A purchasing group of municipal parks and water departments is tendering for small outdoor robots that carry tools and inspect paths and pipelines. Each robot needs powered wheels: a 15-inch hub motor servo wheel with an air-filled off-road tyre. The robots steer by skidding, climb kerbs and are hosed down. With the power off, staff must be able to push them home.

The wheel hangs from one side. The chassis plate, 8 to 12 mm thick, has a closed hole for an M22 x 1.5 axle end with flats 18 mm apart, and the cables with their plugs pass through the same hole. The departments stock 3.50-8 tyres and tubes, and their pump chuck is 20 mm across. Bearings and seals must be standard sizes.

The robot's driver runs on 48 V DC, gives 50 A a phase for 5 s, and reads a two-channel encoder, three commutation signals and a temperature sensor. It cuts the current at 140 °C in the winding.

The maker is a medium-sized drives firm with machining, winding and assembly of its own. It buys from foundries, forges, press shops, sheet-metal shops, moulders, extruders, sinterers and electronics assemblers.

| Target | Value |
|---|---|
| Volume | 3,000 a year |
| Payload | 150 kg a wheel, shock factor 3 |
| Side force at the tread, with payload | 1,050 N |
| Continuous duty | 35 N m at 200 rpm (730 W), in air up to 40 °C |
| Peak torque | 80 N m for 5 s |
| Position reading | 0.1° or finer |
| Room for the wheel | 420 mm diameter, 100 mm wide |
| Axle end from the tyre's mid-plane | 120 mm at most |
| Mass without cables | 12 kg at most |
| Sealing | IP65 |
| Price | 240 euros |

The designer's answer:

**What the wheel has to carry**

The payload is 150 × 9.81 = 1,470 N, taken as 1,500 N, and a kerb makes it 3 × 1,470 = 4,400 N. Skidding is worse for the axle: 1,050 N at a tyre radius of 189 mm gives 198 N m, on top of the payload. The robot's driver sets the voltage: 48/√3 = 27.7 V peak a phase.

**Decisions**

1. **No gear.** A 6:1 planetary stage would need only 5.8 N m from its motor. But it puts backlash between motor and tyre, has to be driven backwards when staff push the robot, and adds gears and bearings to a 240 euro wheel. The motor drives the tyre directly.

2. **Magnets outside, winding inside.** Torque grows with the square of the air-gap radius. The stator is 145 mm across and its iron is 28.5 mm deep. Turned inside out within the same 145 mm, the gap would lie at 88 mm and give (88/145)² × 35 = 13 N m. With the rotor outside, 50 mm of stack needs a shear of 80/(2π × 0.0725² × 0.05) = 48 kPa at peak.

3. **36 teeth and 40 magnets.** This pairing has 360 small cogging steps a turn, which suits slow driving and pushing. Ten turns a tooth give an estimated 1.95 N m/A. At 200 rpm that means 1.95 × 20.9/3 × √2 = 19 V peak a phase, which leaves the driver room to push current in.

4. **One steel ring carries everything that turns.** The magnets need a steel path behind them anyway, so the same ring, 168 mm outside and 152 mm inside, also takes rim and covers. A die-cast rim would need slides for its well, and a steel ring inside it as well. Two spun halves of 2.5 mm S355 come off one form, and a single weld joins both to the ring. The price aim settles this.

5. **A bearing on each side of the stator.** Two 10 mm bearings side by side on the axle side would have centres 10 mm apart, and the skid moment alone would load them with 198/0.010 = 20 kN. Placed in the two covers, they are 53.5 mm apart with the tyre's mid-plane between them. The axle-side one then takes 198/0.0535 + 1,500 × 23.5/53.5 = 4.4 kN. A 6907 bears about 6.8 kN at rest, and its 35 mm bore leaves a wide shoulder for the chassis. On the closed side a 6006 takes about 4.5 kN of the 8.3 kN it bears at rest; its 30 mm bore passes over the 26 mm encoder.

6. **The axle's neck.** The M22 thread and the 18 mm flats are given. Where the flats reach full depth, the section modulus round a 10 mm bore is about 850 mm³. With a slack nut, 272 N m gives 320 MPa there, too much to leave cycling in a notched section. So the axle is hardened 42CrMo4, and the nut is tightened to 300 N m, about 72 kN. That presses the shoulder with 230 MPa against the 132 MPa that skidding would relieve. At 200 N m it would be 153 MPa, and a clamp force 14% low would let the shoulder open; a torque wrench can miss by 30%. At 300 N m, 30% less still leaves 161 MPa, and the joint stays shut if settling takes less than 9 kN. The clamped faces settle, so the nut is tightened again after the first hour's driving. With 30% too much, the thread carries about 550 MPa, the twist of tightening included; this steel yields at about 750 MPa. The spring washer alone would press the chassis plate with 190 MPa, so a hardened washer on each side of the plate spreads the load, to about 70 MPa.

7. **The way of the torque to the chassis.** Each lamination has a tab in a groove of the carrier. A key 20 mm long joins carrier and axle: 80/0.0175 = 4.6 kN on 3 × 20 mm is 76 MPa in the aluminium. The flats pass the torque on to the plate.

8. **Ribbed covers, tight in the ring.** The covers carry the wheel, so their spigots are 0.003 to 0.068 mm tight at 20 °C, and five M4 screws a side hold them in. Twelve ribs tie each bearing boss to the rim of its cover.

9. **Position and commutation.** A magnet in the closed cover faces a sensor on the axle's inner end. Its 1,024 lines make 4,096 counts, or 0.088°. Three Hall switches sit in notches of the top six laminations, 30° apart, which is 120 electrical degrees. Each is on the middle tooth of a phase's group, so timing is the same both ways.

10. **Cables through the axle.** The sheaths, 6.8 and 5.5 mm, lie side by side in a 13 mm bore. They end in resin, which seals the bore and takes a pull. The phase cores and the Hall lead leave by a cross hole and are laced to the carrier, clear of the turning cover; the encoder lead runs on to the inner end. The plugs, 16 and 11 mm across, pass the chassis hole one after the other.

11. **Keeping water out.** A 35 x 50 x 7 shaft seal lies outside the axle-side bearing. Each cover has an O-ring of 1.5 mm cord in a groove 1.15 mm deep, squeezed by 23%.

12. **Air.** The bent valve stands out on the closed side, and a relief in the cover's edge makes room for the chuck.

**Making**

- Covers and carrier: die-cast A380 with draft, and 0.5 mm of stock on machined faces. Milling them from plate would not fit the price.
- Laminations: stamped from 0.5 mm M400-50A; 300,000 a year pay for the die. The notched ones take three more punches.
- Rim halves: spun; one is drilled for the valve.
- Rotor ring: turned from S235 tube. The weld shrinks it, so bore and threads are finished afterwards.
- Axle: turned, milled, hardened and ground.
- End insulators: moulded in PA6-GF30.
- Slot liners, wedges and labels: die-cut PET.
- Encoder mount (6061-T6) and magnet bush (brass): turned.
- Hall and encoder boards: FR4.
- Bought: tyre, tube, magnets, bearings, seals, wire, sensors, plugs, key, circlip and screws.

**Assembly**

1. Press the laminations on the carrier as one bonded stack, notched ones on top. Add insulators and liners, wind the coils, push in the wedges and varnish.
2. Solder the joints, bed the thermistor between two coils, and fit the Hall board and its sensors.
3. Fit bearings, seals and sensing magnet to the covers.
4. Weld the rim to the ring, finish and coat it, glue in the magnets and screw on the axle cover.
5. Press the stator on the keyed axle and fit the circlip and encoder mount. Thread, connect and lace the leads, fit the encoder board and pot the bore.
6. Lower the rotor over the stator on a guided press, because the magnets pull sideways. A sleeve over the thread guides bearing and seal.
7. Pick the shim for an end float under 0.1 mm, and press on the closed cover.
8. Fit tape, tube, tyre and labels.

For service, the tyre comes off with levers. The closed cover comes off with a puller and opens the way to its bearing and the encoder.

**Check against the brief**

| Target | Verdict |
|---|---|
| Payload, shock, side force | To be tested. The bearings hold by the sums above, the axle only while the nut clamps with more than 41 kN, which is to be measured; the covers are estimated at 80 MPa, and as the load goes round with each turn, their fatigue and that of rim and weld must be worked out |
| 35 N m continuous at 40 °C | Missed, by estimate. With the magnets warm and so a little weaker, losses of 194 W at 1.8 W/K heat the winding by 108 K, to 148 °C, past the cut-off. The limit is then about 34 N m; in 25 °C air, 35 N m would reach about 130 °C, too near the cut-off to count on. Before release, a longer stack, with magnets and ring to match, must bring the losses a tenth below (140 − 40) × 1.8 = 180 W, to 162 W, because the 1.8 W/K is an estimate, still to be measured; its length has to be worked out within 12 kg, 100 mm and 27.7 V, and it costs much of what is spare in each |
| 200 rpm at 35 N m | To be tested; about 24 of 27.7 V |
| 80 N m for 5 s | To be tested; about 50 A, and only up to about 130 rpm. That is all the driver gives, so the longer stack must also lower the current |
| 0.1° | Met as the smallest step, 0.088°; accuracy to be tested |
| Wheel room | Met, 378 mm by 89.6 mm over the labels |
| Axle end | Met, 108 mm |
| Mass | Met by the sum of the parts, 10.8 kg; to be weighed |
| IP65 | To be tested |
| Chassis hole, tyre, standard bearings and seals | Met: M22 x 1.5, flats 18 mm apart, plugs up to 16 mm; on a 12 mm plate the nut ends 20 mm before the axle; 8-inch rim; 6907, 6006, 35 x 50 x 7. Whether the stocked tubes have the bent TR87 valve is to be asked |
| Pump chuck | To be tested; at 20 mm it clears the relief in the cover by only a few tenths of a millimetre, so the relief must be deepened |
| Pushing with the power off | Not shown; there is no gear or brake, but the drag of cogging, iron and seal has to be measured |
| Driver's signals | Two encoder channels, three Hall lines and a 10k thermistor; whether the driver suits the last is to be asked |
| 3,000 a year, 240 euros | Not costed, which must be done before release. The gearless layout, spun rim, castings and stampings serve it |

Weak spots, all open but the last:

- PET liners age faster than the winding wire, so long running near the cut-off needs a class F film instead, and an ageing test.
- There is no vent, so cooling after hard work draws on the seals. The IP65 test must start with a hot wheel; if water gets in, a membrane vent is needed.
- In the cold the aluminium spigots shrink more than the steel ring, by about 0.0015 mm a degree, so the loosest ones lose their press a little below 20 °C. The fit must be made tighter, to suit the coldest weather the buyer names.
- A damaged cable means a new potted axle.

One has to be measured before release, because a neck that cracks drops the robot:

- The neck depends on the nut's torque. The shoulder starts to open in a skid turn if the clamp force falls below 41 kN. With the wrench 30% low it is 50 kN, which leaves 9 kN for what the clamped faces still settle after the second tightening. The clamp force has to be measured on chassis plates, both fresh and settled.

The longer stack, with its magnets and ring, is not in the model yet; it still has the 50 mm stack.

design.py (build123d, millimetres) builds the pieces and their assembly, and ends with product, the parts list, where each made piece names the folder of its shop programs. Its other words: bodies: what moves as one, the first standing still; joins: how the copies of a body hold; joints: a tree, each at 0 in the pose drawn; flexible: thin and springy; cables: drawn only; order: each copy with the way it comes from, and how far; show: about six seconds of the product at work; stands: false if it is held, hung or bolted down; mounted: what a wall, door or bench holds; part_of: the larger machine; in_place: wound, tied or threaded where it sits; carries: the load of its use; yearly: how many are made in a year; spec: the ratings, loads, sizes and flows of such a product; drives: what moves each axis; tolerances: datums, sizes and fits that matter, by piece. Part 1 of 2:

FILE: design.py
"""Servo hub-motor wheel, 15 inch, 48 V, with a 3.50-8 off-road tyre.

The wheel is built about its axis, z, with z = 0 in the tyre's mid-plane and +z toward the axle side; some pieces are drawn at an origin of their own, and the closed cover with +z outward.
Sections are lists of (radius, z), or (radius, z, corner radius)."""

import copy
import functools
import math

from build123d import *


# Tyre 3.50-8
TYRE_R = 189
TREAD_ARC = 50.5
TREAD_W = 86
TYRE_W = 88
BLOCK_H = 5.5
BLOCK_DRAFT = 12
TIE_FROM, TIE_TO, TIE_H = 3.5, 8, 2.5
CARCASS_T = 4
BEAD_TOE = 17
PITCHES = 24
TYRE_AT, TREAD_START = 95, -5.5
WHISKER_D, WHISKER_L = 0.7, 1.5  # on the crown they end at the tyre's diameter
SIDE_WHISKERS, SIDE_WHISKER_R = 16, 129
RIM_LINE_R, RIM_LINE_D = 116, 1.2
FLASH_W, FLASH_H = 0.5, 0.6  # the mould's seam, round the crown
# Corners of the tread blocks and places of their vent whiskers: (degrees round the tyre, mm across the tread)
CENTRE_BLOCK = ([(6, -8.5), (6, 8.5), (2, 9.5), (2, -9.5)], [(5.5, -7), (5.5, 7), (2.5, 8), (2.5, -8)])
SIDE_BLOCKS = [
    ([(-1.7, 3), (-1.7, 13.5), (-6.2, 15.5), (-5.8, 3)], [(-2.3, 5.5), (-5.6, 13.5)]),
    ([(4.6, 33), (4.6, 24.5), (3.9, 22.5), (2.3, 22.5), (0.2, 29.5), (1.5, 35)], [(3.7, 25), (1.9, 33)]),
    ([(-3.4, 30.5), (-4, 29), (-6.8, 29), (-8.1, 35), (-7.7, 40), (-5.3, 41.5), (-3.4, 37)], [(-4.2, 31), (-7, 38.5)]),
]
SHOULDER_EDGE, FLANK_END = 51, 70
SHOULDER_BLOCK = ([(3.7, SHOULDER_EDGE), (0, 43.5), (-3, 43.5), (-3.7, SHOULDER_EDGE), (-3.7, FLANK_END), (3.7, FLANK_END)], [(-0.3, 45), (-2.9, 49.5), (2.2, 49.8)])
TUBE_T = 1

# Rim, 8 inch: two spun halves, welded on the rotor ring
BEAD_SEAT_D = 202.4  # ETRTO, 8 inch
RIM_W = 50.8
RIM_T = 2.5
RIM_BEND = 4.5
FLANGE_R, FLANGE_Z = 109.3, 31
FLANGE_CURL = 75
WELL_Z, WELL_TOP_Z = 8.5, 13
RIM_PLAY = 0.4  # across the rotor ring
TAPE_W, TAPE_T = 10, 0.8  # keeps the tube off the weld

# Valve TR87, vulcanised to the tube: a rubber-covered stem, a bend of 70 degrees, and thread 8V1
VALVE_R = 92.3
VALVE_HOLE_D = 10
VALVE_D, VALVE_THREAD_D, VALVE_PITCH, VALVE_THREAD_L, AIR_WAY_D = 6.5, 7.7, 0.794, 12, 3
STEM_D, STEM_FROM_Z, STEM_END_Z = 9.6, 12, 24
VALVE_Z, VALVE_BEND, VALVE_BEND_R = 29, 70, 6
VALVE_REACH = 27
VALVE_LEAN = 2
VALVE_FROM_RELIEF = 10
CAP_D, CAP_L, CAP_DEPTH = 9.4, 10, 7

# Rotor
RING_OD, RING_ID, RING_W = 168, 152, 62
LAND_D, LAND_W = 169, 4  # a low stop for the rim halves, which leaves their whole edge to the weld
POLES = 40
MAGNET_W, MAGNET_T = 11, 3
AIR_GAP = 0.5
GLUE = 0.03

# Covers
COVER_D = 178
COVER_FACE = 44.5
COVER_FLAT_R = 68
COVER_EDGE_Z = 34.3
COVER_WALL = 3.5
JOINT_Z = RING_W / 2
INNER_FACE = COVER_FACE - COVER_WALL
SPIGOT_D, SPIGOT_L, SPIGOT_IN_R = RING_ID + 0.035, 5.5, 73  # 0.003 to 0.068 tight, as H7/p6: the cover has no play in the ring
O_RING_D, CORD = 149, 1.5  # stretched into its groove and squeezed by 23%
GROOVE_D, GROOVE_W, GROOVE_FROM = 149.7, 2, 2.7  # the land that carries the wheel lies at the spigot's root
# Ribs, for the side force of skid steering: their free edge from the bearing boss outward
RIBS, RIB_T = 12, 3.5
FRONT_RIB = [(30.5, 29.5), (42, 37.5, 20), (65, 37.5, 10), (74, 34.8)]
REAR_RIB = [(30.5, 24.5), (39, 34.5, 20), (74, 34.5)]
SCREWS, SCREW_CIRCLE, SCREW_AT = 5, 160, 57.5
SCREW_D, SCREW_L, SCREW_SEAT = 4, 12, 35
HEAD_D, HEAD_H, SOCKET_AF, SOCKET_DEPTH = 7, 4, 3, 2.2  # ISO 4762
SCREW_HOLE_D, POCKET_D, POCKET_R = 4.5, 8, 0.5
TAP_DEPTH, TAP_DRILL_D, TAP_DRILL_DEPTH = 10, 3.3, 13
RELIEF_R, RELIEF_FLOOR, RELIEF_MOUTH, RELIEF_CORNER = 83, 24, 30, 4
RELIEF_AT = SCREW_AT + 1.5 * 360 / SCREWS
LABEL_D, LABEL_HOLE_D, LABEL_T = 132, 49, 0.3
STOCK = 0.5  # on the castings' machined faces
DRAFT_IN, DRAFT_OUT, ROOT_R = 2.7, 2, 0.8
CHAMFER = 0.5

# Bearings and shaft seal: bore, outside, width; the inner ring's outside; the z of the face toward the stator
FRONT_BEARING, FRONT_RING_D, FRONT_BEARING_Z = (35, 55, 10), 41.6, 25  # 6907-2RS
REAR_BEARING, REAR_RING_D, REAR_BEARING_Z = (30, 55, 13), 38.2, 17  # 6006-2RS; its bore passes over the encoder
SEAL = (35, 50, 7)
SEAL_FLOOR, SEAL_PRESS = 42.5, 0.2
AXLE_HOLE_D = 37
BOSS_WALL = 4
SEAT_PRESS = 0.04  # the outer rings turn, in aluminium: 0.012 of this is left with the covers at 70 C
FRONT_SEAT_D, REAR_SEAT_D = FRONT_BEARING[1] - SEAT_PRESS, REAR_BEARING[1] - SEAT_PRESS
# Each bearing takes the side force of one way, between solid shoulders; the shim is picked from 0.1 to 1.2 for an end float under 0.1
SHIM = (30, 42, 0.5)  # DIN 988
REAR_POCKET_Z = REAR_BEARING_Z + REAR_BEARING[2]
ENCODER_ROOM_D = 50

# Axle
AXLE_AT = 145
AXLE_END, SHOULDER_Z = 108, 45.5
THREAD_D, THREAD_PITCH = 22, 1.5  # M22 x 1.5
# The neck carries 270 N m: it has no undercut and a narrow bore, and thread and flats run out before it
THREAD_END_Z, NECK_R, FLAT_ROOT_R = 53.5, 1.5, 3
SEAL_LEAD, SEAL_LEAD_ANGLE = 1.5, 30  # lead-in for the seal's lip, ISO 6194
FLATS = 18
BORE_D = 13
NOTCH_W, NOTCH_L = 7, 13
BORE_END_Z, SMALL_BORE_D = 62, 10
FRONT_JOURNAL_D, REAR_JOURNAL_D = FRONT_BEARING[0] - 0.01, REAR_BEARING[0] - 0.01  # h6
COLLAR_D = 40
CROSS_HOLE_D, CROSS_HOLE_Z = 8, 16
HUB_BORE_D, HUB_L, HUB_PRESS = 35, 20, 0.04
KEY_W, KEY_H, KEY_L, KEY_SINK, KEY_RISE = 10, 8, 20, 5, 3.3  # DIN 6885 B
CLIP_GROOVE_D, CLIP_GROOVE_W, CLIP_T = 33, 1.6, 1.5  # DIN 471 35 x 1.5
ABUTMENT_Z = SHIM[2] - REAR_BEARING_Z
MOUNT_SEAT_D, MOUNT_SEAT_L = 14, 8
WASHER = (24, 44, 3.4)  # ASTM F436M, M22
SPRING_WASHER, SPRING_WASHER_AT = (22.5, 33.5, 5.5), 130
NUT_AF, NUT_H, NUT_AT = 32, 18, 38

# Stator: 36 teeth, 10 turns of 10 x 0.55 wire on each (47% of the slot), star-connected; 1.95 N m/A, 0.115 ohm a phase, 24 of the driver's 27.7 V at 35 N m and 200 rpm
TEETH = 36
STATOR_D = RING_ID - 2 * (MAGNET_T + AIR_GAP)
STATOR_BORE_D, STACK_PRESS = 88, 0.06
STATOR_BORE_BAND = [-0.07, 0.025]  # the punch starts near the upper size and wears toward the lower
SHEET_T, SHEETS, NOTCHED_SHEETS = 0.5, 100, 6  # stacked to a height of 50 +-0.3, with fewer sheets if they are thick
STACK_L = SHEETS * SHEET_T
TOOTH_W, SLOT_R, SLOT_TO, TIP_FROM, SLOT_MOUTH = 5.5, 1.6, 70.5, 71.3, 3
TAB_W, TAB_H, TAB_PLAY, TAB_ROOT_R = 5, 1, 0.1, 0.2
PAD_W, PAD_T, PAD_H = 14, 2.5, 28  # backs the groove for the tabs: width, rise from the wall, length to each side
CARRIER_WALL, CARRIER_WEB, CARRIER_HUB_D = 3.8, 4, 48
LIP_D, CARRIER_TOP = 87.2, 30  # guides the stack on, and the leads are laced to it
LACE_HOLE_D, LACE_PITCH, LACE_Z, LACE_W, LACE_T = 2.5, 6, 27.5, 1.5, 0.4
LEDGE_D, LEDGE_T = 93, 7
SPOKES, SPOKE_T, WINDOW_D, WINDOW_R = 6, 3, 9, 32
INSULATOR_IN_R, INSULATOR_OUT_R, INSULATOR_DRAFT = 46.7, 71, 1
INSULATOR_T, INSULATOR_H, FENCE_T, FENCE_R = 1.5, 6, 1.2, 0.5
LINER_T = 0.2
WEDGE_W, WEDGE_T = 6.1, 1
COIL_FROM, COIL_END, COIL_GAP = 49.9, 5, 0.1
SPLICE_D, SPLICE_L, SPLICE_FROM = 5, 14, 53
PHASE_TEETH, STAR_TOOTH, GROUP = (6, 9, 12), 2, 3  # where phases W, V and U start, where all end, and coils to a group
PITCH_ANGLE = 360 / TEETH
SLOT_LEAN = math.radians(PITCH_ANGLE / 2)
COIL_TO = (SLOT_TO - WEDGE_T) * math.cos(SLOT_LEAN)

# Hall sensors and encoder
# Each sensor sits on the middle tooth of a phase's group, so that the timing is the same in both senses of rotation
HALL_AT, HALL_STEP = 280, 30  # 120 electrical degrees apart
HALL_HOLE_AT, HALL_SWERVE = 270, 18  # the mouth of the cross hole that their lead leaves by, and its slant from there
HALL_W, HALL_H, HALL_T = 4, 3, 1.5  # TO-92S
HALL_NOTCH_W, HALL_NOTCH_R = 4.1, 70.9
SUPPLY_LEG = 1  # an SS41F with its bevelled face outward and its legs up has its supply at +y, ground in the middle and its output at -y
LEG, LEG_PITCH, LEG_R, LEG_HOLE_R, LEG_HOLE_D = 0.4, 1.27, 71.6, 68.3, 0.75
HALL_BOARD_SPAN = 76
BOARD_T = 1.2
HALL_BOARD_Z = STACK_L / 2 + INSULATOR_H
# The thermistor lies in the valley between two coils of different phases, under the Hall board
NTC_AT, NTC_R, NTC_Z = 15, 55, 29.1
NTC_D, NTC_L, NTC_LEG_D, NTC_SPAN, NTC_HOLE_D = 1.8, 3.8, 0.5, 7.62, 0.7  # DO-35
BED_L, BED_W, BED_FROM, BED_TO = 5, 6, 27.3, 30.6
MOUNT_D, MOUNT_T, MOUNT_EDGE = 26, 4.5, 0.3
MOUNT_SPIGOT_D, MOUNT_SPIGOT_L, MOUNT_BORE_D = MOUNT_SEAT_D + 0.04, 7, 9
MOUNT_SLOT_W, MOUNT_SLOT_DEPTH, BOARD_FLAT = 6, 3.5, 9.5  # the lead's way round the board's edge
MOUNT_Z = REAR_POCKET_Z + 0.3
BOARD_SCREW_D, BOARD_SCREW_L, BOARD_SCREW_CIRCLE, BOARD_HOLE_D = 2, 5, 20, 2.2
PAN_D, PAN_H = 4, 1.6  # ISO 7045
SENSE_D, SENSE_T = 6, 2.5
BUSH_D, BUSH_L, BUSH_PRESS, BUSH_FLOOR_Z = 10, 3.3, 0.03, 42.5
BUSH_BOSS_D, BUSH_BOSS_Z = 16, 39.2

# Cables: diameter, and place across the axle's bore
POWER_D, POWER_Y = 6.8, 2.9
SIGNAL_D, SIGNAL_Y = 5.5, -3.55
CORE_D, WIRE_D, LINK_D = 2.6, 0.8, 1.8
U_COLOUR, V_COLOUR, W_COLOUR = "yellow", "green", "blue"  # of a phase's core, and of the wire from the Hall sensor on its tooth
RISER_R = 37  # where the leads rise between the bearing boss and the carrier
BEND_FROM = 104
SLEEVE_D = 6  # heat-shrink sleeve on the signal cable, where it leaves the axle
# The sheaths end inside the resin, which so blocks each cable, seals the bore and takes a pull; a bung on the bore's step dams it
BUNG_L, BUNG_SQUEEZE, SHEATH_END_Z, POTTING_TO = 5, 1, 78, 93
BUNG_PITCH, ENCODER_LEAD_D = 2.35, 2.1  # the middle phase runs on the axis; the others and the two signal leads lie round it
GROMMET_BORE, GROMMET_L, GROMMET_SQUEEZE, GROMMET_LIP = 7, 14, 0.1, 1
HALL_PLUG, HALL_SOCKET_H, HALL_SOCKET_R = (6, 1.5, 1.8, 8.6, 1.9), 2, 52.5  # Pico-Lock: poles, pitch, height, its nose's width and length; the socket's height and mouth
ENCODER_PLUG, ENCODER_SOCKET_H, ENCODER_SOCKET_R = (4, 1.2, 1.2, 3.2, 0.4), 1.65, 8.5  # Pico-EZmate, pressed in from above
BOARD_PLUG_L = 1.2
# Round plugs, which pass through the nut, the washers and a closed hole for the flats, one after the other: diameter, length, poles, contact
MOTOR_PLUG, SIGNAL_PLUG = (16, 44, 3, 3), (11, 36, 8, 1)
MOTOR_PLUG_AT, SIGNAL_PLUG_AT = (18, -230), (55, -185)

BASE = (Align.CENTER, Align.CENTER, Align.MIN)


def tan(degrees):
    return math.tan(math.radians(degrees))


def polar(radius, degrees):
    return radius * math.cos(math.radians(degrees)), radius * math.sin(math.radians(degrees))


def section(points, plane=Plane.XZ):
    """A closed outline; a third number rounds that corner."""
    with BuildSketch(plane) as outline:
        Polygon(*[p[:2] for p in points], align=None)
        for u, v, radius in (p for p in points if len(p) == 3):
            fillet(outline.vertices().sort_by_distance((u, v, 0))[0], radius)
    return outline.sketch


def ring_section(bore, outside, z0, z1):
    return section([(bore / 2, z0), (outside / 2, z0), (outside / 2, z1), (bore / 2, z1)])


# ---------------------------------------------------------------- rim, tyre and valve

WELL_R = (RING_OD + RIM_PLAY) / 2 + RIM_T


def rim_line(side):
    """The sheet's middle (0), its tyre side (1) or its motor side (-1), from the weld to the flange's edge."""
    seat, flange = (BEAD_SEAT_D - RIM_T) / 2, (RIM_W + RIM_T) / 2
    well = WELL_R - RIM_T / 2
    corners = [Vector(*p) for p in [(well, LAND_W / 2), (well, WELL_Z), (seat - (flange - WELL_TOP_Z) * tan(3), WELL_TOP_Z), (seat, flange),
                                    (FLANGE_R - (FLANGE_Z - flange) / tan(FLANGE_CURL), flange), (FLANGE_R, FLANGE_Z)]]
    ways = [(b - a).normalized() for a, b in zip(corners, corners[1:])]
    points = []
    for corner, before, after in zip(corners, ways[:1] + ways, ways + ways[-1:]):
        mitre = (before + after) / (1 + before.dot(after)) * side * RIM_T / 2
        turn = before.cross(after).Z
        radius = (RIM_BEND + math.copysign(RIM_T / 2, turn) * side,) if turn else ()
        points.append((corner.X + mitre.Y, corner.Y - mitre.X, *radius))
    return points


def rim_room():
    """All that lies under the rim's tyre side."""
    half = [*rim_line(1)[1:], (0, rim_line(1)[-1][1])]
    return section([(p[0], -p[1], *p[2:]) for p in half[::-1]] + half, Plane.XY)


def make_rim_half():
    with BuildPart() as rim:
        revolve(section(rim_line(1) + rim_line(-1)[::-1]), Axis.Z)
    return rim.part


def make_valve_rim_half():
    with BuildPart() as rim:
        add(make_rim_half())
        with Locations((VALVE_R, 0)):
            Cylinder(VALVE_HOLE_D / 2, RIM_W / 2, align=BASE, mode=Mode.SUBTRACT)
    return rim.part


def make_rim_tape():
    with BuildPart() as tape:
        revolve(ring_section(2 * WELL_R, 2 * (WELL_R + TAPE_T), -TAPE_W / 2, TAPE_W / 2), Axis.Z)
    return tape.part


CARCASS_R = TYRE_R - BLOCK_H
BULGE_R = CARCASS_R - TYRE_W / 2


def casing(radius, bead):
    """A section of the tyre down to the rim: a half circle over the crown, and on each side an arc to the bead's first point."""
    with BuildSketch() as outline:
        with BuildLine():
            ThreePointArc((BULGE_R, -radius), (BULGE_R + radius, 0), (BULGE_R, radius))
            for side in (1, -1):
                points = [(r, side * z) for r, z in bead]
                TangentArc((BULGE_R, side * radius), points[0], tangent=(-1, 0))
                Polyline(*points, (bead[-1][0], 0))
        make_face()
        add(rim_room(), mode=Mode.SUBTRACT)
    return outline.sketch


def air_room():
    return casing(TYRE_W / 2 - CARCASS_T, [(FLANGE_R + 2, BEAD_TOE + 7), (BEAD_SEAT_D / 2 - 2, BEAD_TOE - 1), (RING_OD / 2, BEAD_TOE - 1)])


def tread_plane(degrees, across):
    """The plane that touches the top of the tread at that place."""
    lean = across / TREAD_ARC
    at = (TYRE_R - TREAD_ARC * (1 - math.cos(lean)), 0, TREAD_ARC * math.sin(lean))
    return Plane(Rot(0, 0, degrees) * Plane(at, x_dir=(0, 1, 0), z_dir=(math.cos(lean), 0, math.sin(lean))).location)


def tread_block(corners, whiskers=(), side=1, depth=BLOCK_H + 2, draft=BLOCK_DRAFT):
    """A drafted prism, cut to the tread's arc and width."""
    corners = [(a, side * s) for a, s in corners]
    on_top = [(a, s) for a, s in corners if abs(s) <= SHOULDER_EDGE]
    degrees, across = (sum(values) / len(on_top) for values in zip(*on_top))
    top = tread_plane(degrees, across)
    radius = math.hypot(top.origin.X, top.origin.Y)
    with BuildSketch(Plane.XZ) as envelope:
        with Locations((TREAD_ARC - TYRE_R, 0)):
            Circle(TREAD_ARC)
            Rectangle(2 * TREAD_ARC + 2, TREAD_W, mode=Mode.INTERSECT)
        with Locations((-BULGE_R, 0)):
            Circle((TYRE_W - CARCASS_T) / 2, mode=Mode.SUBTRACT)
    with BuildPart() as block:
        with BuildSketch(top.offset(-depth)):
            add(section([(math.radians(a - degrees) * radius, s - across) for a, s in corners], Plane.XY))
            offset(amount=depth * tan(draft), kind=Kind.INTERSECTION)
        extrude(amount=depth + 1, taper=draft)
        revolve(envelope.sketch, Axis.Z, mode=Mode.INTERSECT)
        for a, s in whiskers:
            length = min(WHISKER_L, TREAD_ARC * (1 / math.cos(s / TREAD_ARC) - 1) - 0.1)
            with Locations(tread_plane(a, side * s).offset(-0.5)):
                Cylinder(WHISKER_D / 2, length + 0.5, align=BASE)
    return block.part


SIDEWALL_FOOT = (FLANGE_R + 3, FLANGE_Z + 2)


def sidewall(radius):
    """The z of the tyre's side at that radius."""
    run, fall = BULGE_R - SIDEWALL_FOOT[0], TYRE_W / 2 - SIDEWALL_FOOT[1]
    arc = (run ** 2 + fall ** 2) / (2 * fall)
    return TYRE_W / 2 - arc + math.sqrt(arc ** 2 - (BULGE_R - radius) ** 2)


def make_tyre():
    with BuildSketch() as carcass:
        add(casing(TYRE_W / 2, [SIDEWALL_FOOT, (FLANGE_R - 1, FLANGE_Z - 2), (BEAD_SEAT_D / 2 - 2, FLANGE_Z - 2)]))
        for side in (1, -1):
            tie = [(CARCASS_R - 2, TIE_FROM - 1), (CARCASS_R + TIE_H, TIE_FROM), (CARCASS_R + TIE_H - 0.5, TIE_TO), (CARCASS_R - 2, TIE_TO + 1)]
            Polygon(*[(r, side * z) for r, z in tie][::side], align=None)
            with Locations((RIM_LINE_R, side * sidewall(RIM_LINE_R))):
                Circle(RIM_LINE_D / 2)
        with Locations((CARCASS_R, 0)):
            Rectangle(2 * FLASH_H, FLASH_W)
        add(air_room(), mode=Mode.SUBTRACT)
    pitch = [tread_block(*CENTRE_BLOCK)]
    for side in (1, -1):
        pitch += [tread_block(*block, side) for block in SIDE_BLOCKS] + [tread_block(*SHOULDER_BLOCK, side, depth=13, draft=6)]
    with BuildPart() as tyre:
        revolve(Plane.XZ * carcass.sketch, Axis.Z)
        add([copy.deepcopy(block).rotate(Axis.Z, TREAD_START + k * 360 / PITCHES) for k in range(PITCHES) for block in pitch])
        with Locations(*[(0, 0, side * sidewall(SIDE_WHISKER_R)) for side in (1, -1)]):
            with PolarLocations(SIDE_WHISKER_R, SIDE_WHISKERS):
                Cylinder(WHISKER_D / 2, 2 * WHISKER_L)
    return tyre.part


def make_inner_tube():
    outside = air_room()
    with BuildSketch(Plane.XZ) as wall:
        add(outside)
        Rectangle(2 * (WELL_R + TAPE_T), RIM_W, mode=Mode.SUBTRACT)
        offset(amount=-TUBE_T, mode=Mode.SUBTRACT)
    with BuildPart() as tube:
        revolve(wall.sketch, Axis.Z)
        with Locations((VALVE_R, 0, WELL_Z - 2.5)):
            Cylinder(STEM_D / 2, STEM_END_Z - WELL_Z + 2.5, align=BASE)
            Cylinder(AIR_WAY_D / 2, STEM_END_Z, align=BASE, mode=Mode.SUBTRACT)
        with Locations((VALVE_R, 0, STEM_FROM_Z)):
            Cylinder(VALVE_D / 2, STEM_END_Z, align=BASE, mode=Mode.SUBTRACT)
    return tube.part


VALVE_ARM = Pos(0, 0, VALVE_Z) * Rot(0, VALVE_BEND, 0)


def on_arm(distance):
    return tuple((VALVE_ARM * Pos(0, 0, distance)).position)


def make_valve():
    """Its stem stands on z, and its arm is bent toward x; the core is not drawn"""
    with BuildLine() as way:
        FilletPolyline((0, 0, STEM_FROM_Z), on_arm(0), on_arm(VALVE_REACH - VALVE_THREAD_L), radius=VALVE_BEND_R)
    with BuildPart() as valve:
        with BuildSketch(Plane.XY.offset(STEM_FROM_Z)):
            Circle(VALVE_D / 2)
            Circle(AIR_WAY_D / 2, mode=Mode.SUBTRACT)
        sweep(path=way.line)
        with BuildSketch(Plane(VALVE_ARM).offset(VALVE_REACH)):
            Circle(VALVE_THREAD_D / 2)
            Circle(AIR_WAY_D / 2, mode=Mode.SUBTRACT)
        extrude(amount=-VALVE_THREAD_L)
    return valve.part


def make_valve_cap():
    with BuildPart() as cap:
        revolve(section([(VALVE_THREAD_D / 2, 0), (CAP_D / 2, 0), (CAP_D / 2, CAP_L - 1), (CAP_D / 2 - 2, CAP_L), (CAP_D / 2 - 2.3, CAP_L + 4),
                         (0, CAP_L + 4), (0, CAP_DEPTH), (VALVE_THREAD_D / 2, CAP_DEPTH)]), Axis.Z)
        with PolarLocations(CAP_D / 2 + 0.1, 12, start_angle=15):
            Cylinder(0.45, CAP_L, align=BASE, mode=Mode.SUBTRACT)
    return cap.part


# ---------------------------------------------------------------- rotor and covers

RING_OUTSIDE = [(LAND_D / 2, LAND_W / 2), (RING_OD / 2, LAND_W / 2), (RING_OD / 2, JOINT_Z - CHAMFER), (RING_OD / 2 - CHAMFER, JOINT_Z)]
RING_MOUTH = [(RING_ID / 2 + 0.4, JOINT_Z), (RING_ID / 2, JOINT_Z - 0.7)]


def make_rotor_ring():
    half = RING_OUTSIDE + RING_MOUTH
    with BuildPart() as ring:
        revolve(section(half + [(r, -z) for r, z in half[::-1]]), Axis.Z)
        for end in (Plane.XY, Plane.XY.rotated((180, 0, 0))):
            with Locations(end.offset(JOINT_Z)):
                with PolarLocations(SCREW_CIRCLE / 2, SCREWS):
                    Hole(SCREW_D / 2, TAP_DEPTH)
                    Hole(TAP_DRILL_D / 2, TAP_DRILL_DEPTH)
    return ring.part


def make_magnet():
    with BuildPart() as magnet:
        with BuildSketch():
            Circle(RING_ID / 2 - GLUE)
            with Locations((RING_ID / 2, 0)):
                Rectangle(2 * MAGNET_T, MAGNET_W, mode=Mode.INTERSECT)
        extrude(amount=STACK_L / 2, both=True)
        chamfer(magnet.faces().sort_by(Axis.X)[0].edges().filter_by(Axis.Z), 0.3)
    return magnet.part


PARTING_Z = JOINT_Z - STOCK
SPIGOT_Z = JOINT_Z - SPIGOT_L
CONE = (COVER_FACE - COVER_EDGE_Z) / (COVER_D / 2 - COVER_FLAT_R)


def cover_casting(seat_d, boss_z, rib, middle):
    """Dished wall, flange, spigot, bearing boss and ribs as they leave the die; middle runs from the boss's mouth up to the face."""
    tip, boss = SPIGOT_Z - STOCK, seat_d / 2 + BOSS_WALL
    knee = COVER_FLAT_R - 0.8
    root = SPIGOT_IN_R - 0.65
    with BuildPart() as ribs:
        with BuildSketch(Plane.YZ):
            with Locations((0, INNER_FACE + 1)):
                Trapezoid(RIB_T + 0.2, INNER_FACE - boss_z, 90 - DRAFT_IN, rotation=180, align=(Align.CENTER, Align.MIN))
        extrude(amount=RING_ID / 2)
        revolve(section([*rib, (rib[-1][0], INNER_FACE - 2), (knee, INNER_FACE + 1), (rib[0][0], INNER_FACE + 1)]), Axis.Z, mode=Mode.INTERSECT)
    with BuildPart() as casting:
        revolve(section([
            (COVER_FLAT_R, COVER_FACE, 9), (COVER_D / 2 - (COVER_EDGE_Z - PARTING_Z) * tan(DRAFT_OUT), COVER_EDGE_Z, 0.8), (COVER_D / 2, PARTING_Z),
            (RING_ID / 2 + STOCK + SPIGOT_L * tan(DRAFT_IN), PARTING_Z, 0.8), (RING_ID / 2 + STOCK, tip), (SPIGOT_IN_R, tip),
            (root, INNER_FACE - (root - knee) * CONE, 2), (knee, INNER_FACE, 5.5),
            (boss + (INNER_FACE - boss_z) * tan(DRAFT_OUT), INNER_FACE, 2), (boss, boss_z - STOCK), *middle]), Axis.Z)
        with PolarLocations(0, RIBS, start_angle=180 / RIBS):
            add(ribs.part)
        fillet(casting.edges(Select.NEW), ROOT_R)
        with BuildSketch(Plane.XY.offset(SCREW_SEAT)):
            with PolarLocations(SCREW_CIRCLE / 2, SCREWS, start_angle=180 / SCREWS):
                Circle(POCKET_D / 2)
        extrude(amount=COVER_FACE - SCREW_SEAT, taper=-DRAFT_IN, mode=Mode.SUBTRACT)
        fillet(casting.edges(Select.LAST).filter_by(Plane.XY).group_by(Axis.Z)[0], POCKET_R)
    return casting.part


def cored(d, z0, z1):
    """A cast bore from its mouth z0 to its floor z1, with stock and draft."""
    return [(d / 2 - STOCK + 0.2, z0 - STOCK), (d / 2 - STOCK + 0.2 - (z1 - z0) * tan(DRAFT_IN), z1 - STOCK, 0.8)]


FRONT_FLOOR_Z = FRONT_BEARING_Z + FRONT_BEARING[2]
GROOVE_Z = JOINT_Z - GROOVE_FROM
SPIGOT = [(SPIGOT_D / 2 - 0.3, SPIGOT_Z), (SPIGOT_D / 2, SPIGOT_Z + 0.4), (SPIGOT_D / 2, JOINT_Z), (COVER_D / 2 + 1, JOINT_Z)]
FRONT_BORE = [(FRONT_SEAT_D / 2 + CHAMFER, FRONT_BEARING_Z), (FRONT_SEAT_D / 2, FRONT_BEARING_Z + 2 * CHAMFER), (FRONT_SEAT_D / 2, FRONT_FLOOR_Z),
              (SEAL[1] / 2 + 0.3, FRONT_FLOOR_Z), (SEAL[1] / 2, FRONT_FLOOR_Z + 0.8), (SEAL[1] / 2, SEAL_FLOOR), (AXLE_HOLE_D / 2, SEAL_FLOOR), (AXLE_HOLE_D / 2, COVER_FACE + 1)]
REAR_BORE = [(REAR_SEAT_D / 2 + CHAMFER, REAR_BEARING_Z), (REAR_SEAT_D / 2, REAR_BEARING_Z + 2 * CHAMFER), (REAR_SEAT_D / 2, REAR_POCKET_Z), (ENCODER_ROOM_D / 2 - 1, REAR_POCKET_Z)]


@functools.cache
def axle_cover_casting():
    return cover_casting(FRONT_SEAT_D, FRONT_BEARING_Z, FRONT_RIB, [
        *cored(FRONT_SEAT_D, FRONT_BEARING_Z, FRONT_FLOOR_Z), *cored(SEAL[1], FRONT_FLOOR_Z, SEAL_FLOOR),
        (AXLE_HOLE_D / 2 - STOCK, SEAL_FLOOR - STOCK), (AXLE_HOLE_D / 2 - STOCK - 0.2, COVER_FACE)])


@functools.cache
def closed_cover_casting():
    room = ENCODER_ROOM_D / 2
    with BuildPart() as casting:
        add(cover_casting(REAR_SEAT_D, REAR_BEARING_Z, REAR_RIB, [
            *cored(REAR_SEAT_D, REAR_BEARING_Z, REAR_POCKET_Z), (room, REAR_POCKET_Z - STOCK), (room - (INNER_FACE - REAR_POCKET_Z) * tan(DRAFT_IN + 0.5), INNER_FACE, 1.5),
            (BUSH_BOSS_D / 2 + 0.2, INNER_FACE, 0.8), (BUSH_BOSS_D / 2, BUSH_BOSS_Z), (0, BUSH_BOSS_Z), (0, COVER_FACE)]))
        # Relief in the edge, for the valve and the pump's chuck
        with BuildSketch(Plane.XY.offset(PARTING_Z)) as relief:
            with BuildLine():
                floor = ThreePointArc(polar(RELIEF_R, -RELIEF_FLOOR), (RELIEF_R, 0), polar(RELIEF_R, RELIEF_FLOOR))
                Polyline(floor @ 1, polar(COVER_D / 2 + 1, RELIEF_MOUTH), (COVER_D, 0), polar(COVER_D / 2 + 1, -RELIEF_MOUTH), floor @ 0)
            make_face()
            fillet(relief.vertices().sort_by(Axis.X)[:2], RELIEF_CORNER)
        extrude(amount=COVER_FACE - PARTING_Z, taper=-DRAFT_OUT, mode=Mode.SUBTRACT)
    return casting.part


def machined_cover(casting, bore):
    with BuildPart() as cover:
        add(casting)
        revolve(section([(SPIGOT_IN_R - 1, SPIGOT_Z), *SPIGOT, (SPIGOT[-1][0], 0), (SPIGOT_IN_R - 1, 0)]), Axis.Z, mode=Mode.SUBTRACT)
        revolve(ring_section(GROOVE_D, COVER_D, GROOVE_Z - GROOVE_W, GROOVE_Z), Axis.Z, mode=Mode.SUBTRACT)
        mouth = bore[0][0] + BOSS_WALL + 1
        revolve(section([(0, 0), (mouth, 0), (mouth, bore[0][1]), *bore, (0, bore[-1][1])]), Axis.Z, mode=Mode.SUBTRACT)
        with PolarLocations(SCREW_CIRCLE / 2, SCREWS, start_angle=180 / SCREWS):
            Hole(SCREW_HOLE_D / 2)
    return cover.part


def make_axle_cover():
    return machined_cover(axle_cover_casting(), FRONT_BORE)


def make_closed_cover():
    with BuildPart() as cover:
        add(machined_cover(closed_cover_casting(), REAR_BORE))
        Cylinder(BUSH_D / 2, BUSH_FLOOR_Z, align=BASE, mode=Mode.SUBTRACT)
    return cover.part


def make_label(hole=0):
    with BuildPart() as label:
        with BuildSketch():
            Circle(LABEL_D / 2)
            if hole:
                Circle(hole / 2, mode=Mode.SUBTRACT)
        extrude(amount=LABEL_T)
    return label.part


def make_axle_label():
    return make_label(LABEL_HOLE_D)


BUSH = [((BUSH_D + BUSH_PRESS) / 2 - 0.3, 0), ((BUSH_D + BUSH_PRESS) / 2, 0.5), ((BUSH_D + BUSH_PRESS) / 2, BUSH_L)]
BUSH_BORE_D = SENSE_D + 0.05


def make_magnet_bush():
    with BuildPart() as bush:
        revolve(section([(0, 0), *BUSH, (0, BUSH_L)]), Axis.Z)
        with Locations((0, 0, BUSH_L)):
            Hole(BUSH_BORE_D / 2, SENSE_T)
    return bush.part


# ---------------------------------------------------------------- axle and stator

INNER_END = -MOUNT_Z
HUB_SEAT_D = HUB_BORE_D + HUB_PRESS
FLATS_FROM = SHOULDER_Z + WASHER[2]
# From the inner end to the collar, and from the threaded end to the collar
AXLE_INNER = [(REAR_JOURNAL_D / 2 - 0.6, INNER_END), (REAR_JOURNAL_D / 2, INNER_END + 1), (REAR_JOURNAL_D / 2, ABUTMENT_Z),
              (HUB_SEAT_D / 2 - 0.4, ABUTMENT_Z), (HUB_SEAT_D / 2, ABUTMENT_Z + 1), (HUB_SEAT_D / 2, HUB_L / 2), (COLLAR_D / 2, HUB_L / 2)]
AXLE_OUTER = [(THREAD_D / 2 - 1.2, AXLE_END), (THREAD_D / 2, AXLE_END - 1.2), (THREAD_D / 2, SHOULDER_Z, NECK_R),
              (FRONT_JOURNAL_D / 2 - SEAL_LEAD, SHOULDER_Z), (FRONT_JOURNAL_D / 2, SHOULDER_Z - SEAL_LEAD / tan(SEAL_LEAD_ANGLE)),
              (FRONT_JOURNAL_D / 2, FRONT_BEARING_Z), (COLLAR_D / 2, FRONT_BEARING_Z)]


def bore_step(d):
    """How far a drill's cone runs on from that diameter to the small bore."""
    return (d - SMALL_BORE_D) / 2 / tan(70)


AXLE_BORE = [(BORE_D / 2 + CHAMFER, AXLE_END), (BORE_D / 2, AXLE_END - CHAMFER), (BORE_D / 2, BORE_END_Z), (SMALL_BORE_D / 2, BORE_END_Z - bore_step(BORE_D)),
             (SMALL_BORE_D / 2, INNER_END + MOUNT_SEAT_L + bore_step(MOUNT_SEAT_D)), (MOUNT_SEAT_D / 2, INNER_END + MOUNT_SEAT_L),
             (MOUNT_SEAT_D / 2, INNER_END + CHAMFER), (MOUNT_SEAT_D / 2 + CHAMFER, INNER_END)]


def make_axle():
    with BuildPart() as axle:
        revolve(section([*AXLE_INNER, *AXLE_OUTER[::-1], *AXLE_BORE]), Axis.Z)
        revolve(ring_section(CLIP_GROOVE_D, COLLAR_D, -HUB_L / 2 - CLIP_GROOVE_W, -HUB_L / 2), Axis.Z, mode=Mode.SUBTRACT)
        # Two flats take the torque into the chassis
        with BuildSketch(Plane.XZ):
            with Locations((FLATS / 2, FLATS_FROM - FLAT_ROOT_R)):
                RectangleRounded(THREAD_D, AXLE_END, FLAT_ROOT_R, align=(Align.MIN, Align.MIN))
            mirror(about=Plane.YZ)
        extrude(amount=THREAD_D, both=True, mode=Mode.SUBTRACT)
        # Cable notch in the end, and cross hole for the leads
        with BuildSketch(Plane.XZ):
            with Locations((0, AXLE_END)):
                SlotOverall(2 * NOTCH_L, NOTCH_W, rotation=90)
        extrude(amount=-THREAD_D, mode=Mode.SUBTRACT)
        with BuildSketch(Plane.XZ):
            with Locations((0, CROSS_HOLE_Z)):
                Circle(CROSS_HOLE_D / 2)
        extrude(amount=COLLAR_D, both=True, mode=Mode.SUBTRACT)
        with BuildSketch(Plane.YZ.offset(HUB_BORE_D / 2 - KEY_SINK)):
            SlotCenterToCenter(KEY_L, KEY_W, rotation=90)
        extrude(amount=COLLAR_D / 2, mode=Mode.SUBTRACT)
    return axle.part


CARRIER_D = STATOR_BORE_D + STACK_PRESS
CARRIER_FOOT = -STACK_L / 2 - LEDGE_T
CARRIER_OUTSIDE = [(LIP_D / 2, CARRIER_TOP), (LIP_D / 2, STACK_L / 2 + 1.2), (CARRIER_D / 2, STACK_L / 2 + 0.4), (CARRIER_D / 2, -STACK_L / 2), (LEDGE_D / 2 + 1, -STACK_L / 2)]
CARRIER_BORE = [(HUB_BORE_D / 2 + CHAMFER, HUB_L / 2), (HUB_BORE_D / 2, HUB_L / 2 - 2 * CHAMFER), (HUB_BORE_D / 2, -HUB_L / 2)]
TAB_AT = 180
RISER_ANGLES = [*(k * PITCH_ANGLE for k in PHASE_TEETH), HALL_AT]


@functools.cache
def carrier_casting():
    mouth, web, hub = STATOR_BORE_D / 2 - CARRIER_WALL + 0.8, CARRIER_WEB / 2, CARRIER_HUB_D / 2
    root, ledge = mouth - CARRIER_TOP * tan(DRAFT_OUT), -STACK_L / 2 + STOCK
    core = HUB_BORE_D / 2 - STOCK + 0.2
    with BuildPart() as casting:
        revolve(section([
            (core, HUB_L / 2 + STOCK), (hub, HUB_L / 2 + STOCK), (hub + 0.5, web, 1.5), (root, web, 1.5), (mouth, CARRIER_TOP, 0.8),
            (CARRIER_D / 2 + 0.3, CARRIER_TOP), (CARRIER_D / 2 + 0.3 + STACK_L * tan(0.7), ledge, 0.8), (LEDGE_D / 2, ledge), (LEDGE_D / 2 - LEDGE_T * tan(DRAFT_OUT), CARRIER_FOOT),
            (mouth + 0.4, CARRIER_FOOT), (root, -web, 1.5), (hub + 0.5, -web, 1.5), (hub, -HUB_L / 2), (core, -HUB_L / 2), (core - 0.55, 0)]), Axis.Z)
        with BuildSketch():
            with PolarLocations(root, 1, start_angle=TAB_AT):
                SlotOverall(PAD_W, 2 * PAD_T, rotation=90)
        extrude(amount=PAD_H, both=True, taper=DRAFT_OUT)
        fillet(casting.edges(Select.NEW), ROOT_R)
        with BuildSketch():
            with PolarLocations((hub + mouth) / 2, SPOKES):
                Rectangle(mouth - hub + 3, SPOKE_T + 0.8)
        extrude(amount=HUB_L / 2 - 1.5, both=True, taper=DRAFT_IN + 0.5)
        fillet(casting.edges(Select.NEW), ROOT_R)
        with BuildSketch():
            with PolarLocations(WINDOW_R, SPOKES, start_angle=180 / SPOKES):
                Circle(WINDOW_D / 2)
        extrude(amount=web + 1, both=True, taper=-6, mode=Mode.SUBTRACT)
    return casting.part


def make_carrier():
    with BuildPart() as carrier:
        add(carrier_casting())
        revolve(section([*CARRIER_OUTSIDE, (CARRIER_OUTSIDE[-1][0], CARRIER_TOP)]), Axis.Z, mode=Mode.SUBTRACT)
        mouth = CARRIER_HUB_D / 2 + 1
        revolve(section([(0, HUB_L), (mouth, HUB_L), (mouth, HUB_L / 2), *CARRIER_BORE, (0, -HUB_L / 2)]), Axis.Z, mode=Mode.SUBTRACT)
        Box(HUB_BORE_D / 2 + KEY_RISE, KEY_W, HUB_L, align=(Align.MIN, Align.CENTER, Align.CENTER), mode=Mode.SUBTRACT)
        # Groove for the laminations' tabs
        with BuildSketch():
            with Locations(Rot(0, 0, TAB_AT) * Pos(STATOR_BORE_D / 2 - TAB_H - TAB_PLAY, 0)):
                RectangleRounded(LEDGE_D, TAB_W + TAB_PLAY, TAB_ROOT_R, align=(Align.MIN, Align.CENTER))
        extrude(amount=STACK_L, both=True, mode=Mode.SUBTRACT)
        # A pair of holes in the lip for each lead's lacing
        with Locations(*[Rot(0, 0, angle) * Plane.YZ.offset(LIP_D / 2).location * Pos(0, LACE_Z) for angle in RISER_ANGLES]):
            with GridLocations(LACE_PITCH, 0, 2, 1):
                Hole(LACE_HOLE_D / 2, CARRIER_WALL)
    return carrier.part


def make_lead_tie():
    """A turn of flat tape through two holes of the carrier's lip and round the lead, with its knot in the gap outside."""
    half = LACE_PITCH / 2 - math.sqrt(LACE_HOLE_D ** 2 - LACE_W ** 2) / 2
    inner, outer = RISER_R - CORE_D / 2 + 0.3, LIP_D / 2
    with BuildPart() as tie:
        with BuildSketch():
            add(section([(inner - LACE_T, -half - LACE_T, half), (outer + LACE_T, -half - LACE_T, LACE_T), (outer + LACE_T, half + LACE_T, LACE_T),
                         (inner - LACE_T, half + LACE_T, half)], Plane.XY))
            with Locations((outer + 2 * LACE_T, 0)):
                Circle(LACE_W / 2)
            add(section([(inner, -half, half - LACE_T), (outer, -half), (outer, half), (inner, half, half - LACE_T)], Plane.XY), mode=Mode.SUBTRACT)
        extrude(amount=LACE_W / 2, both=True)
    return tie.part


def slot_flank(x, inset=0):
    """Half the width of a slot at x along its middle."""
    return x * math.tan(SLOT_LEAN) - (TOOTH_W / 2 + inset) / math.cos(SLOT_LEAN)


def slot_root(inset=0):
    """The corner in which the flanks would meet, and the radius that rounds it."""
    return (TOOTH_W / 2 + inset) / math.sin(SLOT_LEAN), 0, SLOT_R - inset


def slot_outline(half, inset=0):
    return [*half[::-1], slot_root(inset), *[(x, -y) for x, y in half]]


SLOT = slot_outline([(SLOT_TO, slot_flank(SLOT_TO)), (TIP_FROM, SLOT_MOUTH / 2), (STATOR_D / 2 + 1, SLOT_MOUTH / 2)])
HALL_ANGLES = [HALL_AT + k * HALL_STEP for k in (-1, 0, 1)]


def make_lamination():
    slot = section(SLOT, Plane.XY)
    with BuildPart() as sheet:
        with BuildSketch():
            Circle(STATOR_D / 2)
            Circle(STATOR_BORE_D / 2, mode=Mode.SUBTRACT)
            with PolarLocations(STATOR_BORE_D / 2, 1, start_angle=TAB_AT):
                Rectangle(2 * TAB_H, TAB_W)
            with PolarLocations(0, TEETH, start_angle=PITCH_ANGLE / 2):
                add(slot, mode=Mode.SUBTRACT)
        extrude(amount=SHEET_T)
    return sheet.part


def make_notched_lamination():
    with BuildPart() as sheet:
        add(make_lamination())
        with Locations(*[Rot(0, 0, angle) * Pos(HALL_NOTCH_R, 0) for angle in HALL_ANGLES]):
            Box(2 * HALL_T, HALL_NOTCH_W, SHEET_T, align=(Align.MIN, Align.CENTER, Align.MIN), mode=Mode.SUBTRACT)
    return sheet.part


def make_end_insulator():
    """A star that covers the teeth, with a fence inside the coils and a post at each tooth's tip."""
    inside, outside, lean = INSULATOR_IN_R, INSULATOR_OUT_R, INSULATOR_H * tan(INSULATOR_DRAFT)
    slot = section(slot_outline([(STATOR_D, slot_flank(STATOR_D))]), Plane.XY)
    with BuildPart() as insulator:
        revolve(section([(inside, 0), (outside, 0), (outside - lean, INSULATOR_H), (outside - FENCE_T + lean, INSULATOR_H), (outside - FENCE_T, INSULATOR_T, FENCE_R),
                         (inside + FENCE_T, INSULATOR_T, FENCE_R), (inside + FENCE_T - lean, INSULATOR_H), (inside + lean, INSULATOR_H)]), Axis.Z)
        with BuildSketch():
            with PolarLocations(0, TEETH, start_angle=PITCH_ANGLE / 2):
                add(slot)
        extrude(amount=INSULATOR_H, taper=-INSULATOR_DRAFT, mode=Mode.SUBTRACT)
    return insulator.part


LINER_L = STACK_L + 2 * INSULATOR_T
LINER_TO = SLOT_TO - 0.05


def make_slot_liner():
    outside, inside = (slot_outline([(LINER_TO, slot_flank(LINER_TO, inset))], inset) for inset in (0, LINER_T))
    with BuildPart() as liner:
        with BuildSketch():
            add(section(outside, Plane.XY))
            add(section(inside, Plane.XY), mode=Mode.SUBTRACT)
        extrude(amount=LINER_L / 2, both=True)
    return liner.part


def make_slot_wedge():
    with BuildPart() as wedge:
        with BuildSketch():
            RectangleRounded(WEDGE_W, LINER_L, 1)
        extrude(amount=WEDGE_T)
    return wedge.part


def make_coil():
    """The turns round one tooth, as one body"""
    with BuildPart() as coil:
        for x in (COIL_FROM, COIL_TO):
            with BuildSketch(Plane.YZ.offset(x)):
                width = 2 * (x * tan(PITCH_ANGLE / 2) - COIL_GAP)
                RectangleRounded(width, STACK_L + 2 * COIL_END, COIL_END - INSULATOR_T)
        loft(ruled=True)
        Box(2 * STATOR_D, TOOTH_W + 2 * LINER_T, LINER_L, mode=Mode.SUBTRACT)
    return coil.part


def make_sleeved_joint():
    with BuildPart() as joint:
        with BuildSketch(Plane.YZ):
            RectangleRounded(SPLICE_D, SPLICE_D, SPLICE_D / 2 - 0.7)
        extrude(amount=SPLICE_L)
        fillet(joint.faces().sort_by(Axis.X)[-1].edges(), 1)
    return joint.part


# ---------------------------------------------------------------- sensors

def make_hall_sensor():
    """Body in the tooth's notch; the legs hook over the board's edge into its holes."""
    top = HALL_BOARD_Z + BOARD_T + 1
    with BuildLine(Plane.XZ) as way:
        FilletPolyline((LEG_R, STACK_L / 2), (LEG_R, top), (LEG_HOLE_R, top), (LEG_HOLE_R, HALL_BOARD_Z - 0.2), radius=0.6)
    with BuildPart() as leg:
        with BuildSketch(Plane.XY.offset(STACK_L / 2)):
            with Locations((LEG_R, 0)):
                Rectangle(LEG, LEG)
        sweep(path=way.line)
    with BuildPart() as sensor:
        with Locations((HALL_NOTCH_R + GLUE, 0, STACK_L / 2)):
            Box(HALL_T, HALL_W, HALL_H, align=(Align.MIN, Align.CENTER, Align.MAX))
        chamfer(sensor.edges().filter_by(Axis.Z).group_by(Axis.X)[-1], 0.5)
        with GridLocations(0, LEG_PITCH, 1, 3):
            add(leg.part)
    return sensor.part


def make_thermistor():
    """A glass bead along the radius; both legs turn up into the Hall board."""
    top = HALL_BOARD_Z + BOARD_T + 0.6
    with BuildLine(Plane.XZ) as way:
        FilletPolyline(*[(NTC_R + side * NTC_SPAN / 2, z) for side, z in ((-1, top), (-1, NTC_Z), (1, NTC_Z), (1, top))], radius=0.8)
    with BuildPart() as thermistor:
        with BuildSketch(Plane.XY.offset(top)):
            with Locations((NTC_R - NTC_SPAN / 2, 0)):
                Circle(NTC_LEG_D / 2)
        sweep(path=way.line)
        with Locations((NTC_R, 0, NTC_Z)):
            Cylinder(NTC_D / 2, NTC_L, rotation=(0, 90, 0))
    return thermistor.part

def make_thermistor_bed():
    """Resin that fills the valley round the bead."""
    coil, thermistor = make_coil(), make_thermistor()
    with BuildPart() as bed:
        with Locations((NTC_R, 0, BED_FROM)):
            Box(BED_L, BED_W, BED_TO - BED_FROM, align=BASE)
        with PolarLocations(0, 2, start_angle=-PITCH_ANGLE / 2, angular_range=2 * PITCH_ANGLE):
            add(coil, mode=Mode.SUBTRACT)
        add(thermistor, mode=Mode.SUBTRACT)
    return bed.part


def make_hall_board():
    with BuildPart() as board:
        with BuildSketch():
            Circle(INSULATOR_OUT_R)
            Circle(INSULATOR_IN_R, mode=Mode.SUBTRACT)
            Polygon((0, 0), polar(STATOR_D, -HALL_BOARD_SPAN / 2), polar(STATOR_D, HALL_BOARD_SPAN / 2), align=None, mode=Mode.INTERSECT)
            with PolarLocations(LEG_HOLE_R, 3, start_angle=-HALL_STEP, angular_range=2 * HALL_STEP, endpoint=True):
                with GridLocations(0, LEG_PITCH, 1, 3):
                    Circle(LEG_HOLE_D / 2, mode=Mode.SUBTRACT)
            with Locations(*[polar(NTC_R + side * NTC_SPAN / 2, NTC_AT) for side in (1, -1)]):
                Circle(NTC_HOLE_D / 2, mode=Mode.SUBTRACT)
        extrude(amount=BOARD_T)
    return board.part


MOUNT_OUTSIDE = [(MOUNT_SPIGOT_D / 2 - MOUNT_EDGE, -MOUNT_SPIGOT_L), (MOUNT_SPIGOT_D / 2, 0.8 - MOUNT_SPIGOT_L), (MOUNT_SPIGOT_D / 2, 0), (MOUNT_D / 2, 0)]
MOUNT_RIM = [(MOUNT_D / 2, MOUNT_T - MOUNT_EDGE), (MOUNT_D / 2 - MOUNT_EDGE, MOUNT_T)]


def make_encoder_mount():
    """A flanged plug in the axle's inner end; the lead comes up its bore and leaves by a slot under the board."""
    with BuildPart() as mount:
        revolve(section([(MOUNT_BORE_D / 2, -MOUNT_SPIGOT_L), *MOUNT_OUTSIDE, *MOUNT_RIM, (MOUNT_BORE_D / 2, MOUNT_T)]), Axis.Z)
        with Locations((0, 0, MOUNT_T)):
            Box(MOUNT_SLOT_W, MOUNT_D, MOUNT_SLOT_DEPTH, align=(Align.CENTER, Align.MAX, Align.MAX), mode=Mode.SUBTRACT)
            with PolarLocations(BOARD_SCREW_CIRCLE / 2, 2):
                Hole(BOARD_SCREW_D / 2)
    return mount.part


def make_encoder_board():
    with BuildPart() as board:
        with BuildSketch():
            Circle(MOUNT_D / 2)
            with Locations((0, -BOARD_FLAT)):
                Rectangle(MOUNT_D, MOUNT_D, align=(Align.CENTER, Align.MAX), mode=Mode.SUBTRACT)
            with PolarLocations(BOARD_SCREW_CIRCLE / 2, 2):
                Circle(BOARD_HOLE_D / 2, mode=Mode.SUBTRACT)
        extrude(amount=BOARD_T)
    return board.part


# ---------------------------------------------------------------- standard parts

def make_ring(bore, outside, width, edge=0.3):
    with BuildPart() as ring:
        revolve(ring_section(bore, outside, 0, width), Axis.Z)
        chamfer(ring.edges().filter_by(GeomType.CIRCLE), edge)
    return ring.part


def make_inner_ring(bearing, ring_d):
    return make_ring(bearing[0], ring_d, bearing[2])


def make_outer_ring(bearing, ring_d):
    """With the balls and both rubber seals, which lie a little below its faces."""
    _, outside, width = bearing
    race, bore = outside / 2 - (outside - bearing[0]) / 8, ring_d / 2 + 0.1
    half = [(bore, 0.3), (race, 0.3), (race, 0), (outside / 2, 0, 1)]
    with BuildPart() as ring:
        revolve(section(half + [(p[0], width - p[1], *p[2:]) for p in half[::-1]]), Axis.Z)
    return ring.part


def make_shaft_seal():
    """Its back, with the dust lip, is z = 0; the sprung lip points toward the bearing."""
    shaft, bore, width = SEAL[0] / 2, (SEAL[1] + SEAL_PRESS) / 2, SEAL[2]
    with BuildPart() as seal:
        revolve(section([(shaft - 0.1, 0), (bore - 0.4, 0), (bore, 0.8), (bore, width), (bore - 1.8, width), (bore - 1.8, 1.8), (shaft + 2.6, 1.8),
                         (shaft + 2.6, width - 1), (shaft + 0.8, width - 1), (shaft - 0.15, width - 2.2), (shaft + 1, 2)]), Axis.Z)
    return seal.part


def make_o_ring():
    with BuildPart() as ring:
        Torus((GROOVE_D + CORD) / 2, CORD / 2)
    return ring.part


def make_shim():
    with BuildPart() as shim:
        revolve(ring_section(SHIM[0] + 0.1, SHIM[1], 0, SHIM[2]), Axis.Z)
    return shim.part


def make_key():
    with BuildPart() as key:
        Box(KEY_H, KEY_W, KEY_L, align=(Align.MIN, Align.CENTER, Align.CENTER))
        chamfer(key.edges().filter_by(Axis.Z), 0.25)
    return key.part


def make_circlip():
    eye = CLIP_GROOVE_D / 2 + 2.6
    with BuildPart() as clip:
        with BuildSketch():
            with Locations((0.7, 0)):
                Circle(CLIP_GROOVE_D / 2 + 2.8)
            with Locations((-eye, 3.4), (-eye, -3.4)):
                Circle(2.4)
                Circle(1, mode=Mode.SUBTRACT)
            Circle(CLIP_GROOVE_D / 2, mode=Mode.SUBTRACT)
            with Locations((-eye, 0)):
                Rectangle(10, 2.2, mode=Mode.SUBTRACT)
        extrude(amount=CLIP_T)
    return clip.part


def make_spring_washer():
    with BuildPart() as washer:
        add(make_ring(*SPRING_WASHER, edge=0.6))
        with Locations(Pos(0, 0, SPRING_WASHER[2] / 2) * Rot(20, 0, 0)):
            Box(SPRING_WASHER[1], 1.2, 3 * SPRING_WASHER[2], align=(Align.MIN, Align.CENTER, Align.CENTER), mode=Mode.SUBTRACT)
    return washer.part


def make_nut():
    bevel = NUT_AF / 8
    half = [(THREAD_D / 2, 1), (THREAD_D / 2 + 1, 0), (NUT_AF / 2 - 0.5, 0), (NUT_AF / 2 - 0.5 + bevel, bevel * tan(30))]
    with BuildPart() as nut:
        with BuildSketch():
            RegularPolygon(NUT_AF / 2, 6, major_radius=False)
        extrude(amount=NUT_H)
        revolve(section(half + [(r, NUT_H - z) for r, z in half[::-1]]), Axis.Z, mode=Mode.INTERSECT)
    return nut.part


def make_cover_screw():
    with BuildPart() as screw:
        revolve(section([(0, -SCREW_L), (SCREW_D / 2 - 0.45, -SCREW_L), (SCREW_D / 2, 0.48 - SCREW_L), (SCREW_D / 2, 0),
                         (HEAD_D / 2, 0), (HEAD_D / 2, HEAD_H, 0.4), (0, HEAD_H)]), Axis.Z)
        with BuildSketch(Plane.XY.offset(HEAD_H)):
            RegularPolygon(SOCKET_AF / 2, 6, major_radius=False)
        extrude(amount=-SOCKET_DEPTH, mode=Mode.SUBTRACT)
    return screw.part


def make_board_screw():
    with BuildPart() as screw:
        revolve(section([(0, -BOARD_SCREW_L), (BOARD_SCREW_D / 2 - 0.25, -BOARD_SCREW_L), (BOARD_SCREW_D / 2, 0.24 - BOARD_SCREW_L), (BOARD_SCREW_D / 2, 0),
                         (PAN_D / 2, 0), (PAN_D / 2, PAN_H, 0.9), (0, PAN_H)]), Axis.Z)
        with BuildSketch(Plane.XY.offset(PAN_H)):
            Rectangle(PAN_D / 2, 0.5)
            Rectangle(0.5, PAN_D / 2)
        extrude(amount=-0.9, mode=Mode.SUBTRACT)
    return screw.part


def make_sensing_magnet():
    with BuildPart() as magnet:
        Cylinder(SENSE_D / 2, SENSE_T, align=BASE)
        chamfer(magnet.edges().filter_by(GeomType.CIRCLE), 0.15)
    return magnet.part


def lead_holes():
    """Three phase cores and the Hall lead, and the thinner encoder lead."""
    with BuildSketch() as holes:
        with Locations((0, 0), (BUNG_PITCH, BUNG_PITCH), (-BUNG_PITCH, BUNG_PITCH), (-BUNG_PITCH, -BUNG_PITCH)):
            Circle(CORE_D / 2)
        with Locations((BUNG_PITCH, -BUNG_PITCH)):
            Circle(ENCODER_LEAD_D / 2)
    return holes.sketch


def make_cable_bung():
    holes = lead_holes()
    with BuildPart() as bung:
        Cylinder((BORE_D + BUNG_SQUEEZE) / 2, BUNG_L, align=BASE)
        chamfer(bung.edges().filter_by(GeomType.CIRCLE), 0.8)
        extrude(holes, amount=BUNG_L, mode=Mode.SUBTRACT)
    return bung.part


POTTING_FROM = BORE_END_Z + BUNG_L


def make_cable_seal():
    holes = lead_holes()
    with BuildPart() as seal:
        Cylinder(BORE_D / 2, POTTING_TO - POTTING_FROM, align=BASE)
        extrude(holes, amount=SHEATH_END_Z - POTTING_FROM, mode=Mode.SUBTRACT)
        for d, y in ((POWER_D, POWER_Y), (SIGNAL_D, SIGNAL_Y)):
            with Locations((0, y, SHEATH_END_Z - POTTING_FROM)):
                Cylinder(d / 2, POTTING_TO, align=BASE, mode=Mode.SUBTRACT)
    return seal.part


def make_grommet():
    """Its lip lies on z = 0."""
    bore, outside = GROMMET_BORE / 2, (CROSS_HOLE_D + GROMMET_SQUEEZE) / 2
    with BuildPart() as grommet:
        revolve(section([(bore, -GROMMET_L), (outside - 0.3, -GROMMET_L), (outside, 1 - GROMMET_L), (outside, 0), (outside + GROMMET_LIP, 0),
                         (outside + GROMMET_LIP, GROMMET_LIP, 0.4), (bore, GROMMET_LIP, 0.6)]), Axis.Z)
    return grommet.part


def make_board_plug(poles, pitch, height, nose_w, nose_l):
    """The socket's mouth is z = 0, and the lead enters from above."""
    with BuildPart() as plug:
        Box((poles + 1) * pitch, height, BOARD_PLUG_L, align=BASE)
        with BuildSketch() as nose:
            Rectangle(nose_w, height / 2)
            chamfer(nose.vertices().group_by(Axis.Y)[-1], 0.3)
        extrude(amount=-nose_l)
    return plug.part
